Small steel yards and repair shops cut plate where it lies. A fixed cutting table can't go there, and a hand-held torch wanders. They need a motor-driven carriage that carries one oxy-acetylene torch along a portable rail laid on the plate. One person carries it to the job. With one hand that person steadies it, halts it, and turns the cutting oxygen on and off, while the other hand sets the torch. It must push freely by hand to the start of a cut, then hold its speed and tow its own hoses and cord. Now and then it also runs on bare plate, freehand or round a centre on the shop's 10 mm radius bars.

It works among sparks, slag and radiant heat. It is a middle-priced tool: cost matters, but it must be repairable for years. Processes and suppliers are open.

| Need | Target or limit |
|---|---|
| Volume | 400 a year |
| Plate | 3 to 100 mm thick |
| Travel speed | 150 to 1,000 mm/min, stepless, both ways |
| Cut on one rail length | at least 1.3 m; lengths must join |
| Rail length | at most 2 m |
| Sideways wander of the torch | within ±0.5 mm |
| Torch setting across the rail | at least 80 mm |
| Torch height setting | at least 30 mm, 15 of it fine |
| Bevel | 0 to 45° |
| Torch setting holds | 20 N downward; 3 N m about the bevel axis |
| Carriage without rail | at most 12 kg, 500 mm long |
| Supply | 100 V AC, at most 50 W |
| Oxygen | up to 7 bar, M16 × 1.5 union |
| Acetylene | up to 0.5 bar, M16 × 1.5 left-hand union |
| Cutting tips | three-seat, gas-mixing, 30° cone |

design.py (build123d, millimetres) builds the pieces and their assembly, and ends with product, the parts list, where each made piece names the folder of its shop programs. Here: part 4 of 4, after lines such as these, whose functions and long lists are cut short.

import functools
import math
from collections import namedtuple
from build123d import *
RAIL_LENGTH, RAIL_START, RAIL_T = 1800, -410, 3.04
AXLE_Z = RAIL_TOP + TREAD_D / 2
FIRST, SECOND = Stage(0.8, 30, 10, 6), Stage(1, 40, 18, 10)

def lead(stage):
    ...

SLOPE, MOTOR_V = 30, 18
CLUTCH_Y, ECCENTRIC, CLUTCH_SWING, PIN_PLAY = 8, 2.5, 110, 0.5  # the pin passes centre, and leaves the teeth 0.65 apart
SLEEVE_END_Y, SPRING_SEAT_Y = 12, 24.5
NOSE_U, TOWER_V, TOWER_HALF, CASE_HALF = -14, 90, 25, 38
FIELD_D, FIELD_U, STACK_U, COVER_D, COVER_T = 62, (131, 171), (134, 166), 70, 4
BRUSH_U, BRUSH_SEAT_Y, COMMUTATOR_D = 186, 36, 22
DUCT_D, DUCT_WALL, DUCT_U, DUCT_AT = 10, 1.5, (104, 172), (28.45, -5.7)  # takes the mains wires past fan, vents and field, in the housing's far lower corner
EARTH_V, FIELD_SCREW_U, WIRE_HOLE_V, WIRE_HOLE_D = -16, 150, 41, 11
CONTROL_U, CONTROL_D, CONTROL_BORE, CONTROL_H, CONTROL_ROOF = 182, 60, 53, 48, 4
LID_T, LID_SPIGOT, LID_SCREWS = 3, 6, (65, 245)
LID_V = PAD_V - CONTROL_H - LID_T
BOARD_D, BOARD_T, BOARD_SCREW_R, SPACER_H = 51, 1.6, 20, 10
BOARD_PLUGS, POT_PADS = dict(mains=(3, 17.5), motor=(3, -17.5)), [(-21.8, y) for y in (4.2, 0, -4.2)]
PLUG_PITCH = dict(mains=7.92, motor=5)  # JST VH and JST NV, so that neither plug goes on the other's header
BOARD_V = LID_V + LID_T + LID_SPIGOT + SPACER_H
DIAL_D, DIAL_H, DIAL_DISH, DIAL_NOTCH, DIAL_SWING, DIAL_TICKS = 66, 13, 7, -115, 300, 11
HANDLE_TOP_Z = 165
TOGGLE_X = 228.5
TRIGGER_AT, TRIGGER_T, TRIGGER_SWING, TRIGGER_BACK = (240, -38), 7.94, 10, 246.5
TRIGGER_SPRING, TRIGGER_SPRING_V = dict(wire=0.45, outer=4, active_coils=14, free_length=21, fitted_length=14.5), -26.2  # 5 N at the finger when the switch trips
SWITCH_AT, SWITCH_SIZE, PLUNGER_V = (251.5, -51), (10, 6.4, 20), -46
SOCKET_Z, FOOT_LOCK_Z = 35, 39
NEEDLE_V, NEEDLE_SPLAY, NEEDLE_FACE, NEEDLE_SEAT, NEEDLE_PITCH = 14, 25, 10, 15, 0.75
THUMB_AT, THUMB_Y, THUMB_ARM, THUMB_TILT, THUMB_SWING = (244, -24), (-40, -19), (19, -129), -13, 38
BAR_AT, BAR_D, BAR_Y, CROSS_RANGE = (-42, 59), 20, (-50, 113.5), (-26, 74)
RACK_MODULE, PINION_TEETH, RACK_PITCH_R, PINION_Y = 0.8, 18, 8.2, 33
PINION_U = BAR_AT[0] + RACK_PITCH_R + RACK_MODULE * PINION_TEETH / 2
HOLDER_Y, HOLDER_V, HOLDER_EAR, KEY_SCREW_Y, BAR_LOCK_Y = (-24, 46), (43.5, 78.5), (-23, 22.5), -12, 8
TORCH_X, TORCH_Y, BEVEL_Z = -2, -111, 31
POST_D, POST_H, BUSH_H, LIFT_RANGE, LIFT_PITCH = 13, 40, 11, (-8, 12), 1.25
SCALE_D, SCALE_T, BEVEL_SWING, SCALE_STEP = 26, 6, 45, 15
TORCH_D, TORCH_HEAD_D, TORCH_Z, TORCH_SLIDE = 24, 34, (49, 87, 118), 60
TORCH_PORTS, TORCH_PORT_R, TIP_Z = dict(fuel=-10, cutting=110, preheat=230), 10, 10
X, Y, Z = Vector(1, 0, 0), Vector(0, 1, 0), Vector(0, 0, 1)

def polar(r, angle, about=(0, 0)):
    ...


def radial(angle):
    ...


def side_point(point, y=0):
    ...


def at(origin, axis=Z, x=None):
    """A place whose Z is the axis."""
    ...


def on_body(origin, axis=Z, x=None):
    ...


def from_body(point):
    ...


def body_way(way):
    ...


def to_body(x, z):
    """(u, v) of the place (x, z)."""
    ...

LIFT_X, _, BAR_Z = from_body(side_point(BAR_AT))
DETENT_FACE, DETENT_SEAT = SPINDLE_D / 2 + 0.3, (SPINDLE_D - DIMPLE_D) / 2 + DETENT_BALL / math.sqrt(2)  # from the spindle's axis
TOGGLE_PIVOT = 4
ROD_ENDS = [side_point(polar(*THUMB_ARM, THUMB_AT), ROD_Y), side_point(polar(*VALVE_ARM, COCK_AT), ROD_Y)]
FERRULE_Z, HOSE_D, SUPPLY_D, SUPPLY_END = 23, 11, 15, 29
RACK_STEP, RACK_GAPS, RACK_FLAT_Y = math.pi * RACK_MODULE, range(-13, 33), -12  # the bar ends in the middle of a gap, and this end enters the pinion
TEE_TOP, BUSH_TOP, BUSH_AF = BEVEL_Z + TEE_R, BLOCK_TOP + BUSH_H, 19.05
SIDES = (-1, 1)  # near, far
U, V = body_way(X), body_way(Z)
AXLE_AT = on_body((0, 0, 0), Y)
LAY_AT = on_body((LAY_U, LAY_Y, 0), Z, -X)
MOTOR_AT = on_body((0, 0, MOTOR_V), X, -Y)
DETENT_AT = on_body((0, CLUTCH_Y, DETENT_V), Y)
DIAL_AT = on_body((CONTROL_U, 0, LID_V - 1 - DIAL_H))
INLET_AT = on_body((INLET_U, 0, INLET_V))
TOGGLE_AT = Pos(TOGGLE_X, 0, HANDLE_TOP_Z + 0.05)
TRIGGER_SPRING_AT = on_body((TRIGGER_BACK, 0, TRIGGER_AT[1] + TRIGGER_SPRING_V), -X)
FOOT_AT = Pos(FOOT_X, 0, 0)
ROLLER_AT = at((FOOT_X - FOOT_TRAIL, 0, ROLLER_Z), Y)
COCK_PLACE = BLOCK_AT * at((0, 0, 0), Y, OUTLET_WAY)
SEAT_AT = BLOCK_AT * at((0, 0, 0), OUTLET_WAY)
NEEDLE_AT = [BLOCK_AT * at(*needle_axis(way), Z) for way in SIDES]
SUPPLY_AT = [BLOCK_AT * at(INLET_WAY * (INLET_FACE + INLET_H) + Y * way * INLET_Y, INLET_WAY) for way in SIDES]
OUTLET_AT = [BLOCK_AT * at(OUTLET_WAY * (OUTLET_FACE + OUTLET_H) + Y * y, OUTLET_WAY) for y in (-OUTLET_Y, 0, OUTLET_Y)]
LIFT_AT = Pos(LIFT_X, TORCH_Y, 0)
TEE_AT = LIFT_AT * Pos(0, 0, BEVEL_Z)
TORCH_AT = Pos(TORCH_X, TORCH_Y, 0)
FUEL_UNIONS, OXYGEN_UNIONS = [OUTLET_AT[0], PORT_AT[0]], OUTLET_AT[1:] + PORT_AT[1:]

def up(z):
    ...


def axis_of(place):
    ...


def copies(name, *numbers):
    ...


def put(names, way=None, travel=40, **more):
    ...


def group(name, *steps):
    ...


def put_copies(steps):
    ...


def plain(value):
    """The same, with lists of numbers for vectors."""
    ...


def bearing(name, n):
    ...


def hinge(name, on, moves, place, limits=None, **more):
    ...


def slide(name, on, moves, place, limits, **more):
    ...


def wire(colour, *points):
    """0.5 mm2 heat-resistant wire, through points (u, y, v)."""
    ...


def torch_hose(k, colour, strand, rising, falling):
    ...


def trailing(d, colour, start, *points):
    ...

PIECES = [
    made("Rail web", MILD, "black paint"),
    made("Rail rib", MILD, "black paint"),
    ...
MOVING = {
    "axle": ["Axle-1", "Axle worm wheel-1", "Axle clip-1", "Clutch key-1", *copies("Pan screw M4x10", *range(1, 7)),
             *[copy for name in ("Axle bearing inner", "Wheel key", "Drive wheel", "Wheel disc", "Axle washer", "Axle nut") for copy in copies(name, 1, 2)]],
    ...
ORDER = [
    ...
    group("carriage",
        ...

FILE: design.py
          put("@gear cover", U, 70, lead=lead(FIRST), at=MOTOR_AT.position),
          group("armature", put("Motor armature-1"), put("Fan-1", -U, 60), put(bearing("Front motor bearing", 1), -U), put(bearing("Rear motor bearing", 1), U)),
          # The motor is built and wired in its housing, through the open front: the rear leads before the field, those of receptacle and fuse after the fan has passed.
          group("motor", put("Motor housing-1"), put("Handle bush-1", U), put("Wire duct-1", path=[(V - Y) * 12, -U * 120]), put("Commutator guard-1", -U, 140),
                put("Brush holder-1", -Y), put("Brush holder-2", Y), put("Motor field-1", -U, 120), put("Set screw M5x6-1", V),
                put("Earth lug-1", path=[V * 7, -U * 40]), put("Toothed washer-1", V, 100), put("Pan screw M4x6-2", V, 100), put("Bearing spring-1", -U, 145), put("@armature", -U, 145),
                put("Power receptacle-1", V), put("Fuse holder-1", Y), put(copies("Pan screw M5x10", 1, 2), -Y), put("Nameplate-1", -Y)),
          put("@motor", U, 60), put(copies("Cap screw M5x16", 1, 2, 3, 4), U, 20),
          *[put(f"{name}-{n}", Y * way) for n, way in enumerate(SIDES, 1) for name in ("Carbon brush", "Brush spring", "Brush cap")],
          put("Controller housing-1", -V), put(copies("Pan screw M4x10", 8, 9), -V, 60), put("Controller bush-1", -V, 60), put("Spark screen-1", -V, 50),
          group("controller", put("Controller lid-1"), put(["Potentiometer-1", "Potentiometer shaft-1"], V), put("Potentiometer nut-1", -V), put(copies("Board spacer", 1, 2, 3), V),
                put("Controller board-1", V), put(copies("Pan screw M3x6", 1, 2, 3), V), put("Speed dial-1", -V), put("Set screw M4x10-1", body_way(radial(DIAL_NOTCH)))),
          put("@controller", -V, 60), *[put(f"Pan screw M3x8-{n}", body_way(radial(a))) for n, a in enumerate(LID_SCREWS, 1)],
          group("foot", put("Foot fork-1"), put("Foot stem-1", Z), put("Guide roller-1", -X), put("Roller pin-1", -Y), put("Roller clip-1", -X),
                put("Foot socket-1", Z), put("Dowel 2.5x12-4", -Y), put("Wing screw M4x8-1", -X, 12)),
          group("trigger", put("Trigger-1"), put("Trigger spring-1", U)),
          group("far handle", put("Far handle-1"), put([*copies("Dowel 2.5x12", 2, 3), "Dowel 3x16-1"], -Y), put(["Microswitch-1", "Microswitch plunger-1"], -Y), put("@trigger", -Y),
                put(["Direction switch-1", "Direction lever-1"], -Y), put("@foot", -Y)),
          put("@far handle", Y), put("Near handle-1", -Y), put(copies("Handle screw", 1, 2, 3, 4), -Y), put("Switch nut-1", Z),
          put("Heat shield-1", -Y), put("Pan screw M4x6-1", -Y), *[put(f"Wheel key-{n}", path=[U * 2.5, Y * way * 40]) for n, way in enumerate(SIDES, 1)],
          *[put(names, Y * way) for n, way in enumerate(SIDES, 1)
            for names in (f"Drive wheel-{n}", f"Wheel disc-{n}", copies("Pan screw M4x10", *range(3 * n - 2, 3 * n + 1)), f"Axle washer-{n}", f"Axle nut-{n}")],
          put("Bar holder-1", -U), put(copies("Cap screw M5x16", 5, 6, 7, 8), -U), put("Pinion-1", V, 60), put("Pinion bush-1", V, 80),
          put("Cross bar-1", -Y, 180), put("Key screw-1", -V), put("Wing screw M5x12-1", V), *[put(name, V) for name in ("Feed knob-1", "Knob washer-1", "Pan screw M4x8-1")],
          put("Weight bar-1", Y), put("Wing screw M5x20-1", V), put("Counterweight-1", Y, 60), put("Set screw M6x6-2", V),
          group("lift",
                put("Lift block-1"), put("Lift bush-1", Z, 60), put("Lift screw-1", -Z, 90), put("Bevel tee-1", -Z), put("Guide rod-1", Z, 60), put("Wing screw M5x16-1", -Y),
                *[put(name, Z) for name in ("Feed knob-2", "Knob washer-2", "Pan screw M4x8-2")],
                group("bevel holder", put("Torch holder-1"), put("Bevel scale-1", -X), put("Dowel 2.5x12-5", -Z), put("Bevel stop-1", -X), put("Wing screw M6x16-1", -Y)),
                put("@bevel holder", X), put("Spigot washer-1", -X), put("Pan screw M5x8-1", -X)),
          put("@lift", -Y), put("Dowel 3x16-2", -Z, 18), put("Washer M5-1", Z, 6), put("Pan screw M5x20-1", Z, 22),
          group("torch", put("Torch body-1"), put(["Fuel nipple-1", *copies("Hose nipple", 1, 2)], Z), put("Cutting tip-1", -Z), put("Tip nut-1", -Z)),
          put("@torch", Z, 90),
          group("distributor",
                put("Distributor-1"), put(["Fuel outlet-1", "Outlet nipple-1"], axis_of(SEAT_AT)), put(["Fuel inlet-1", "Oxygen inlet-1"], axis_of(SUPPLY_AT[0])),
                group("cock", put("Cock plug-1"), put("Cock O-ring-1", Y, 50)),
                put("@cock", -Y, 70), put("Cock O-ring-2", Y), put("Cock washer-1", Y), put("Cock clip-1", axis_of(OUTLET_AT[0]), 15),
                *[put(name, -Y) for name in ("Valve lever-1", "Lever washer-1", "Pan screw M3x6-4")],
                group("cock seat", put("Cock seat-1"), put("Seat O-ring-1", axis_of(SEAT_AT))),
                *[put(name, axis_of(SEAT_AT)) for name in ("@cock seat", "Seat spring-1", "Oxygen washer-2", "Cock nipple-1")],
                *[step for n, (gas, way) in enumerate(zip(("Fuel", "Oxygen"), map(axis_of, NEEDLE_AT)), 1) for step in (
                    group(f"{gas} valve", put(f"Valve bonnet-{n}"), put(f"Needle O-ring-{n}", way), put(f"Valve needle-{n}", -way, 50), put(f"{gas} washer-1", -way)),
                    put(f"@{gas} valve", way), put(f"{gas} knob-1", way), put(f"Knob nut-{n}", way))],
                put("Valve base-1", -V), put(copies("Distributor screw", 1, 2), -V)),
          put("@distributor", V), put(copies("Pan screw M5x10", 3, 4), V, 11),
          put("Thumb stop-1", -Y), *[put(name, -Y) for name in ("Thumb lever-1", "Wave washer-1", "Thumb stud-1", "Oxygen rod-1")], put(copies("Rod retainer", 1, 2), path=[Y * 4, -Z * 8 - X * 8, -Y * 40]),
          *[put([f"{hose} nut-{n}", f"{hose} tail-{n}"], axis_of(place), 15) for hose, places in (("Hose", OXYGEN_UNIONS), ("Fuel hose", FUEL_UNIONS)) for n, place in enumerate(places, 1)],
          put("Hose tie-1", in_place="wound"),
          *[put(names, axis_of(place), 25) for n, (gas, place) in enumerate(zip(("Fuel", "Oxygen"), SUPPLY_AT), 1)
            for names in ([f"{gas} nut-1", f"{gas} tail-1"], f"{gas} hose end-1", f"Hose clip-{n}")],
          put("Cord plug-1", V, 20)),
    put("@carriage", Z),
]

RAIL = ["Rail web-1", *copies("Rail rib", 1, 2, 3)]
CARRIAGE = [copy for copy in dict.fromkeys(put_copies(ORDER)) if copy not in sum(MOVING.values(), RAIL)]
TRAVEL = (RAIL_START + 40, RAIL_START + RAIL_LENGTH - 230)  # on one length of rail; nothing stops the carriage there, and more lengths may follow
RACK_RATIO, LIFT_RATIO = RACK_STEP * PINION_TEETH / 360, LIFT_PITCH / 360
HANDLE_WIRES = [(196, WIRE_HOLE_V), (211, WIRE_HOLE_V), (219, 31), (230.5, 12), (236, -1)]


def through_handle(k):
    """The way of the k-th of six wires, from the motor's rear wall down into the handle."""
    y, v = polar(2.6, 60 * k)
    return [(u, y, height + v) for u, height in HANDLE_WIRES[:2]] + [(u, (5, 1.7, -1.7, -5, -3.3, 3.3)[k] * 1.3, height) for u, height in HANDLE_WIRES[2:]]


def toggle_pin(x, y):
    u, v = to_body(TOGGLE_X + 4.5 * x, HANDLE_TOP_Z - 19.5)
    return u, 2.5 * y, v


def through_duct(y, v):
    """The way of a wire through the duct, so far off its middle."""
    return [(u, DUCT_AT[0] + y, DUCT_AT[1] + v) for u in (DUCT_U[0] + 1, sum(DUCT_U) / 2, DUCT_U[1] - 1)]


def to_board(plug, pin):
    """Down through the port to a pin of one of the board's plugs."""
    x, y = BOARD_PLUGS[plug][0] + (pin - 0.5) * PLUG_PITCH[plug], BOARD_PLUGS[plug][1]
    return [(CONTROL_U + x * 0.6, y * 0.4, -12), (CONTROL_U + x * 0.6, y * 0.4, -27), (CONTROL_U + x, y, -38), (CONTROL_U + x, y, BOARD_V + BOARD_T)]


# Mains, 100 V AC 0.45 A: cord, plug, receptacle, fuse T1A, trigger microswitch (opens when pulled), plug J1 of the controller. Earth goes to the lug in the motor housing.
# Motor, 0 to 90 V DC 0.4 A: plug J2 of the controller, centre-off direction switch (which also stops the travel), brushes, and back the same way.
# Speed setting: three wires from the potentiometer to the board, which holds the speed by the motor's back-EMF and limits it to 90 V and 0.8 A.
# There is no brake, as the worms lock themselves, and no encoder.
WIRES = [
    wire("brown", (93, 3.5, 56), (93, 5, 47), (92.5, 17, 37), (92, 24, 20), (92, 24, 1)),
    wire("blue", (93, -3.5, 56), (95, -3, 47), (96, 11, 43), (97, 24, 30), (98, 27, 12), (99.5, 28.5, 0), *through_duct(1, 1), (176.5, 25, -5), (178, 15, -6), *to_board("mains", 0)),
    wire("green", (87, 0, 56), (87, -2, 46), (87, -17, 36), (87, -24, 18), (89, -16, -2), (90.5, -7, -7), (91, -5, EARTH_V + 4.4)),
    wire("brown", (92, 17, -4), (95, 12, -5), (99.5, 16, -6), (100, 22.5, -6.5), *through_duct(-1, -1), (175.5, 25.5, -1), (175.5, 24, 18), (177, 21, 32), (186, 12, 40), *through_handle(0),
         (250, 7.8, -17), (261, 7, -30), (263, 2.5, -39), (259.5, 0, -43)),
    wire("brown", (259.5, 0, -59), (263.5, -2.5, -54), (264, -6, -42), (261, -7.5, -30), (250, -7.8, -17), *through_handle(3)[::-1], (190, -10, 40), (178, -19, 31), (176, -22, 14),
         (178, -14, -3), *to_board("mains", 1)),
    *[wire(colour, toggle_pin(0, way), (246, 2.5 * way, -20.5), (242, 2.5 * way, -14), *through_handle(k)[::-1], (193.5, 11 * way, 38), (194, 21 * way, 27), (194, 21 * way, 9),
           (188, 9 * way, -5), *to_board("motor", pin)) for colour, way, k, pin in (("red", 1, 1, 1), ("black", -1, 2, 0))],
    *[wire("white", (BRUSH_U, 22 * way, MOTOR_V + 6), (187, 18 * way, 33), (192, 7 * way, 38), *through_handle(k), (242, 4.5 * way, -12), toggle_pin(-1, way)) for k, way in ((4, -1), (5, 1))],
    *[wire("white", toggle_pin(-1, way), (250.5, 4.5 * way, -23), (253, 0, -24.5 - way), toggle_pin(1, -way)) for way in SIDES],
    *[wire("yellow", (CONTROL_U - 10, y, LID_V + LID_T + 11), (CONTROL_U - 13, y, BOARD_V - 3), (CONTROL_U + x + 2, y, BOARD_V - 3), (CONTROL_U + x, y, BOARD_V)) for x, y in POT_PADS],
]
# The torch hoses are about 430 long between their ferrules; full cross feed and full bevel together need 415.
HOSES = [
    torch_hose(0, "#c0282c", 0, [(8, -115, 251), (23, -145, 296)], [(68, -106, 370), (80, -75, 333), (68, -34, 298)]),
    torch_hose(1, "#3a3d42", 240, [(-6, -104, 189), (-13, -109, 281)], [(64, -97, 376), (81, -64, 340), (73, -19, 297)]),
    torch_hose(2, "#3a5fc0", 120, [(-18, -113, 215), (-9, -132, 258)], [(60, -98, 365), (69, -63, 338), (64, -9, 299)]),
    trailing(SUPPLY_D, "#b85c2a", SUPPLY_AT[0] * up(SUPPLY_END), (12, -12, 243), (-26, -8, 248), (-65, 2, 234), (-98, 32, 198), (-146, 118, 135), (-205, 228, 65), (-268, 400, 10), (-280, 530, 10),
             (-245, 600, 36), (-200, 670, 60), (-127, 761, 8)),
    trailing(SUPPLY_D, "black", SUPPLY_AT[1] * up(SUPPLY_END), (17, 14, 244), (-23, 18, 246), (-66, 26, 230), (-96, 54, 190), (-138, 130, 122), (-194, 236, 54), (-252, 402, 8), (-296, 532, 14),
             (-254, 604, 52), (-205, 684, 76), (-135, 778, 8)),
    trailing(7, "black", INLET_AT * up(43), (1, 3, 212), (-28, 12, 226), (-62, 24, 214), (-92, 50, 176), (-134, 128, 108), (-192, 236, 40), (-280, 400, 4), (-292, 532, 28), (-262, 606, 42),
             (-214, 690, 66), (-146, 786, 4)),
]

product = {
    "name": "Portable rail-guided oxy-fuel cutting carriage",
    "yearly": 400,
    "pieces": dict(PIECES),
    "bodies": {"rail": RAIL, "carriage": CARRIAGE, **MOVING},
    "joins": [
        # Set screws (but not the counterweight's, which is loosened for circles), knob nuts, bearing cap, foot stem, thumb stud, guide rod and lift bush get a threadlocker, which is not listed
        *[[rib, "Rail web-1", "weld"] for rib in RAIL[1:]],  # spot welds, which leave the running faces clean
        # Bearing seats are drawn at their nominal sizes, and their tolerances make the fit: shafts j5, the axle's near seat K6, all other seats H6, in which the rings slide
        # Shaft seals are drawn as they sit, without their oversize; the rod's retainers are pushed on and bite
        *[[copy, seat, "press"] for seat, pressed in {
            "Gear case-1": ["Axle bearing outer-1", "Axle seal-1", "Clutch stop-1"],
            "Bearing carrier-1": ["Axle seal-2"],
            "Gear cover-1": ["Worm seal-1"],
            "Motor housing-1": ["Handle bush-1"],
            "Controller housing-1": ["Controller bush-1", "Spark screen-1"],
            "Axle-1": copies("Axle bearing inner", 1, 2),
            "Lay worm shaft-1": [*copies("Worm bearing inner", 1, 2), "Dowel 2.5x12-1"],
            "Input worm-1": copies("Worm bearing inner", 3, 4),
            "Motor armature-1": ["Front motor bearing inner-1", "Rear motor bearing inner-1"],
            "Clutch spindle-1": ["Dowel 3x10-1", "Cross pin-1"],
            "Far handle-1": [*copies("Dowel 2.5x12", 2, 3), "Dowel 3x16-1"],
            "Near handle-1": ["Thumb stop-1"],
            "Bar holder-1": ["Pinion bush-1"],
            "Foot socket-1": ["Dowel 2.5x12-4"],
            "Lift block-1": ["Dowel 3x16-2"],
            "Bevel scale-1": ["Bevel stop-1", "Dowel 2.5x12-5"],
            "Oxygen rod-1": copies("Rod retainer", 1, 2)}.items() for copy in pressed],
        # The nipples are brazed with a torch, in an alloy of under 46% silver that suits acetylene
        *[[copy, "Distributor-1", "solder"] for copy in ("Fuel outlet-1", "Outlet nipple-1", "Fuel inlet-1", "Oxygen inlet-1")],
        *[[copy, "Torch body-1", "solder"] for copy in ("Fuel nipple-1", *copies("Hose nipple", 1, 2))],
        ["Bevel scale-1", "Torch holder-1", "solder"],
        # The supply hoses are pushed over the barbs of their tails
        *[[copy, f"{gas} hose end-1", how] for n, gas in enumerate(("Fuel", "Oxygen"), 1) for copy, how in ((f"Hose clip-{n}", "clamp"), (f"{gas} tail-1", "press"))],
        *[[copy, "Motor housing-1", "glue"] for copy in ("Nameplate-1", "Wire duct-1", *copies("Brush holder", 1, 2))],
    ],
    "joints": [
        slide("travel", "rail", "carriage", at((0, 0, AXLE_Z), X), list(TRAVEL), lifts_off=True),
        hinge("axle", "carriage", "axle", AXLE_AT),
        hinge("lay shaft", "carriage", "lay shaft", LAY_AT),
        hinge("rotor", "carriage", "rotor", MOTOR_AT * up(FIELD_U[0])),
        hinge("clutch", "carriage", "clutch lever", on_body((0, CLUTCH_Y, TOWER_V), -Z), [0, CLUTCH_SWING], holds_by=["Detent ball-1", "Clutch spindle-1"]),
        slide("detent", "carriage", "detent", DETENT_AT * up(DETENT_SEAT), [0, 1.5]),
        slide("clutch sleeve", "axle", "clutch sleeve", AXLE_AT * up(CLUTCH_Y), [0, ECCENTRIC - PIN_PLAY]),
        hinge("speed", "carriage", "dial", DIAL_AT, [-DIAL_SWING / 2, DIAL_SWING / 2], holds_by=["Potentiometer shaft-1", "Potentiometer-1"]),
        hinge("direction", "carriage", "direction lever", TOGGLE_AT * at(Z * TOGGLE_PIVOT, Y), [-15, 15], holds_by=["Direction lever-1", "Direction switch-1"]),
        hinge("trigger", "carriage", "trigger", on_body(side_point(TRIGGER_AT), -Y), [0, TRIGGER_SWING], holds_by="hand"),
        slide("plunger", "carriage", "plunger", on_body((TRIGGER_BACK, 0, PLUNGER_V), X), [0, 1.9]),
        # The foot swivels wherever it is off the rail, for cuts by hand and circles; here that is at the rail's far end
        hinge("foot swivel", "carriage", "foot", FOOT_AT * up(FOOT_LOCK_Z), after={"travel": TRAVEL[1]}, holds_by=["Wing screw M4x8-1", "Foot stem-1"]),
        hinge("roller", "foot", "roller", ROLLER_AT),
        hinge("cutting oxygen", "carriage", "thumb lever", on_body(side_point(THUMB_AT, THUMB_Y[1]), Y), [0, THUMB_SWING], holds_by=["Wave washer-1", "Thumb lever-1"]),
        hinge("rod", "thumb lever", "oxygen rod", on_body(ROD_ENDS[0] + Y * 6, Y)),
        hinge("cock", "carriage", "cock", COCK_PLACE),
        *[{**hinge(name, "carriage", name, place * up(NEEDLE_FACE), [-360, 360], holds_by=[f"Needle O-ring-{n}", f"Valve needle-{n}"]), "type": "screw", "pitch": NEEDLE_PITCH}
          for n, (name, place) in enumerate(zip(("fuel needle", "oxygen needle"), NEEDLE_AT), 1)],
        hinge("cross knob", "carriage", "pinion", on_body((PINION_U, PINION_Y, HOLDER_V[1])), [end / RACK_RATIO for end in CROSS_RANGE]),
        slide("cross feed", "carriage", "cross slide", on_body(side_point(BAR_AT), -Y), list(CROSS_RANGE), holds_by=["Wing screw M5x12-1", "Cross bar-1"]),
        hinge("lift knob", "cross slide", "lift screw", at((LIFT_X, TORCH_Y, BUSH_TOP), -Z), [end / LIFT_RATIO for end in LIFT_RANGE]),
        # The block above and the plate below leave the lift its 20; the torch's slide in its clamp gives 20 more.
        slide("lift", "cross slide", "lift slide", LIFT_AT * up(BAR_Z), list(LIFT_RANGE)),
        hinge("bevel", "lift slide", "bevel holder", at(TEE_AT.position, X), [0, BEVEL_SWING], holds_by=["Bevel tee-1", "Torch holder-1"]),
        # The clamp grips the torch over the first 20 of this way; the rest is for taking it out
        slide("torch slide", "bevel holder", "torch", TORCH_AT * up(TORCH_Z[1]), [0, TORCH_SLIDE], comes_out=True, holds_by=["Torch holder-1", "Torch body-1"]),
    ],
    "stops": [{"joint": joint, "at": end, "between": pair} for joint, end, *pair in (
        *[("clutch", end, "Cross pin-1", "Clutch stop-1") for end in (0, CLUTCH_SWING)],
        *[("trigger", end, "Trigger-1", "Far handle-1") for end in (0, TRIGGER_SWING)],
        *[("cutting oxygen", end, "Thumb lever-1", "Thumb stop-1") for end in (0, THUMB_SWING)],
        *[("cross feed", end, "Cross bar-1", "Key screw-1") for end in CROSS_RANGE],
        ("lift", LIFT_RANGE[0], "Guide rod-1", "Lift block-1"), ("lift", LIFT_RANGE[1], "Bevel tee-1", "Lift bush-1"),
        *[("bevel", end, "Bevel stop-1", "Bevel tee-1") for end in (0, BEVEL_SWING)],
        ("torch slide", 0, "Torch body-1", "Torch holder-1"))],
    "loops": [{"between": ["oxygen rod", "cock"], "at": from_body(ROD_ENDS[1] + Y * 6), "axis": Y}],
    "couples": [
        {"follows": "axle", "drive": "travel", "friction": True, "between": ["Drive wheel-1", "Rail rib-1"]},
        {"follows": "roller", "drive": "travel", "friction": True, "between": ["Guide roller-1", "Rail rib-2"]},
        {"follows": "lay shaft", "drive": "axle", "ratio": SECOND.teeth, "between": ["Lay worm shaft-1", "Axle worm wheel-1"]},
        {"follows": "rotor", "drive": "lay shaft", "ratio": FIRST.teeth, "between": ["Input worm-1", "Lay worm wheel-1"]},
        {"follows": "cross feed", "drive": "cross knob", "ratio": RACK_RATIO, "between": ["Cross bar-1", "Pinion-1"]},
        {"follows": "lift", "drive": "lift knob", "ratio": LIFT_RATIO, "between": ["Bevel tee-1", "Lift screw-1"]},
    ],
    "followers": [{"joint": "clutch sleeve", "between": ["Clutch sleeve-1", "Dowel 3x10-1", "Axle worm wheel-1"], "toward": -1},
                  {"joint": "detent", "between": ["Detent ball-1", "Clutch spindle-1"], "toward": -1},
                  {"joint": "plunger", "between": ["Microswitch plunger-1", "Trigger-1"], "toward": -1}],
    "springs": [{"copy": "Clutch spring-1", "from": ["clutch sleeve", Vector(0, SLEEVE_END_Y, AXLE_Z)], "to": ["axle", Vector(0, SPRING_SEAT_Y, AXLE_Z)]},
                {"copy": "Trigger spring-1", "from": ["carriage", TRIGGER_SPRING_AT.position], "to": ["trigger", (TRIGGER_SPRING_AT * up(TRIGGER_SPRING["fitted_length"])).position]}],
    # 25 W at 6500 rpm through two worms, 1200:1. The forces are those at the treads; the wheels slip at about 23 N, which protects the gears
    "drives": [{"joint": "travel", "by": ["Motor field-1", "Motor armature-1"], "rated": 65, "peak": 130, "speed": 16.7}],
    "tools": [{"on": "Cutting tip-1", "at": Vector(TORCH_X, TORCH_Y, TIP_Z), "payload_kg": 0}],
    "cables": HOSES + WIRES,
    "order": ORDER,
    "show": [{"move": {"cutting oxygen": THUMB_SWING, "lift knob": 8 / LIFT_RATIO}, "seconds": 0.7}, {"move": {"cross knob": 40 / RACK_RATIO}, "seconds": 0.8},
             {"move": {"bevel": 30}, "seconds": 0.7}, {"move": {"lift knob": 0, "speed": 60}, "seconds": 0.6}, {"move": {"cutting oxygen": 0, "direction": 15}, "seconds": 0.4},
             {"move": {"travel": 750}, "seconds": 3, "steady": True}],
    "spec": {"grams": 15500, "volts": 100, "watts": 50, "mates": [["Fuel inlet-1", "M16x1.5"], ["Oxygen inlet-1", "M16x1.5"]],
             "loads": [{"joint": "bevel", "newton_metres": 3}, {"joint": "cross knob", "newton_metres": 0.5}, {"joint": "lift", "newtons": 20}, {"in": "Distributor-1", "bar": 7}],
             "flows": [{"of": gas, "bar": bar, "in": SUPPLY_AT[inlet].position, "out": OUTLET_AT[outlet].position, "open": {valve: 0}, "shut": {valve: shut}, "bore": bore}
                       for gas, bar, inlet, outlet, valve, shut, bore in (("acetylene", 0.5, 0, 0, "fuel needle", -360, 0.3), ("oxygen", 7, 1, 1, "cutting oxygen", THUMB_SWING, 1.8),
                                                                         ("oxygen", 7, 1, 2, "oxygen needle", -360, 0.3))]},
}
product = plain(product)
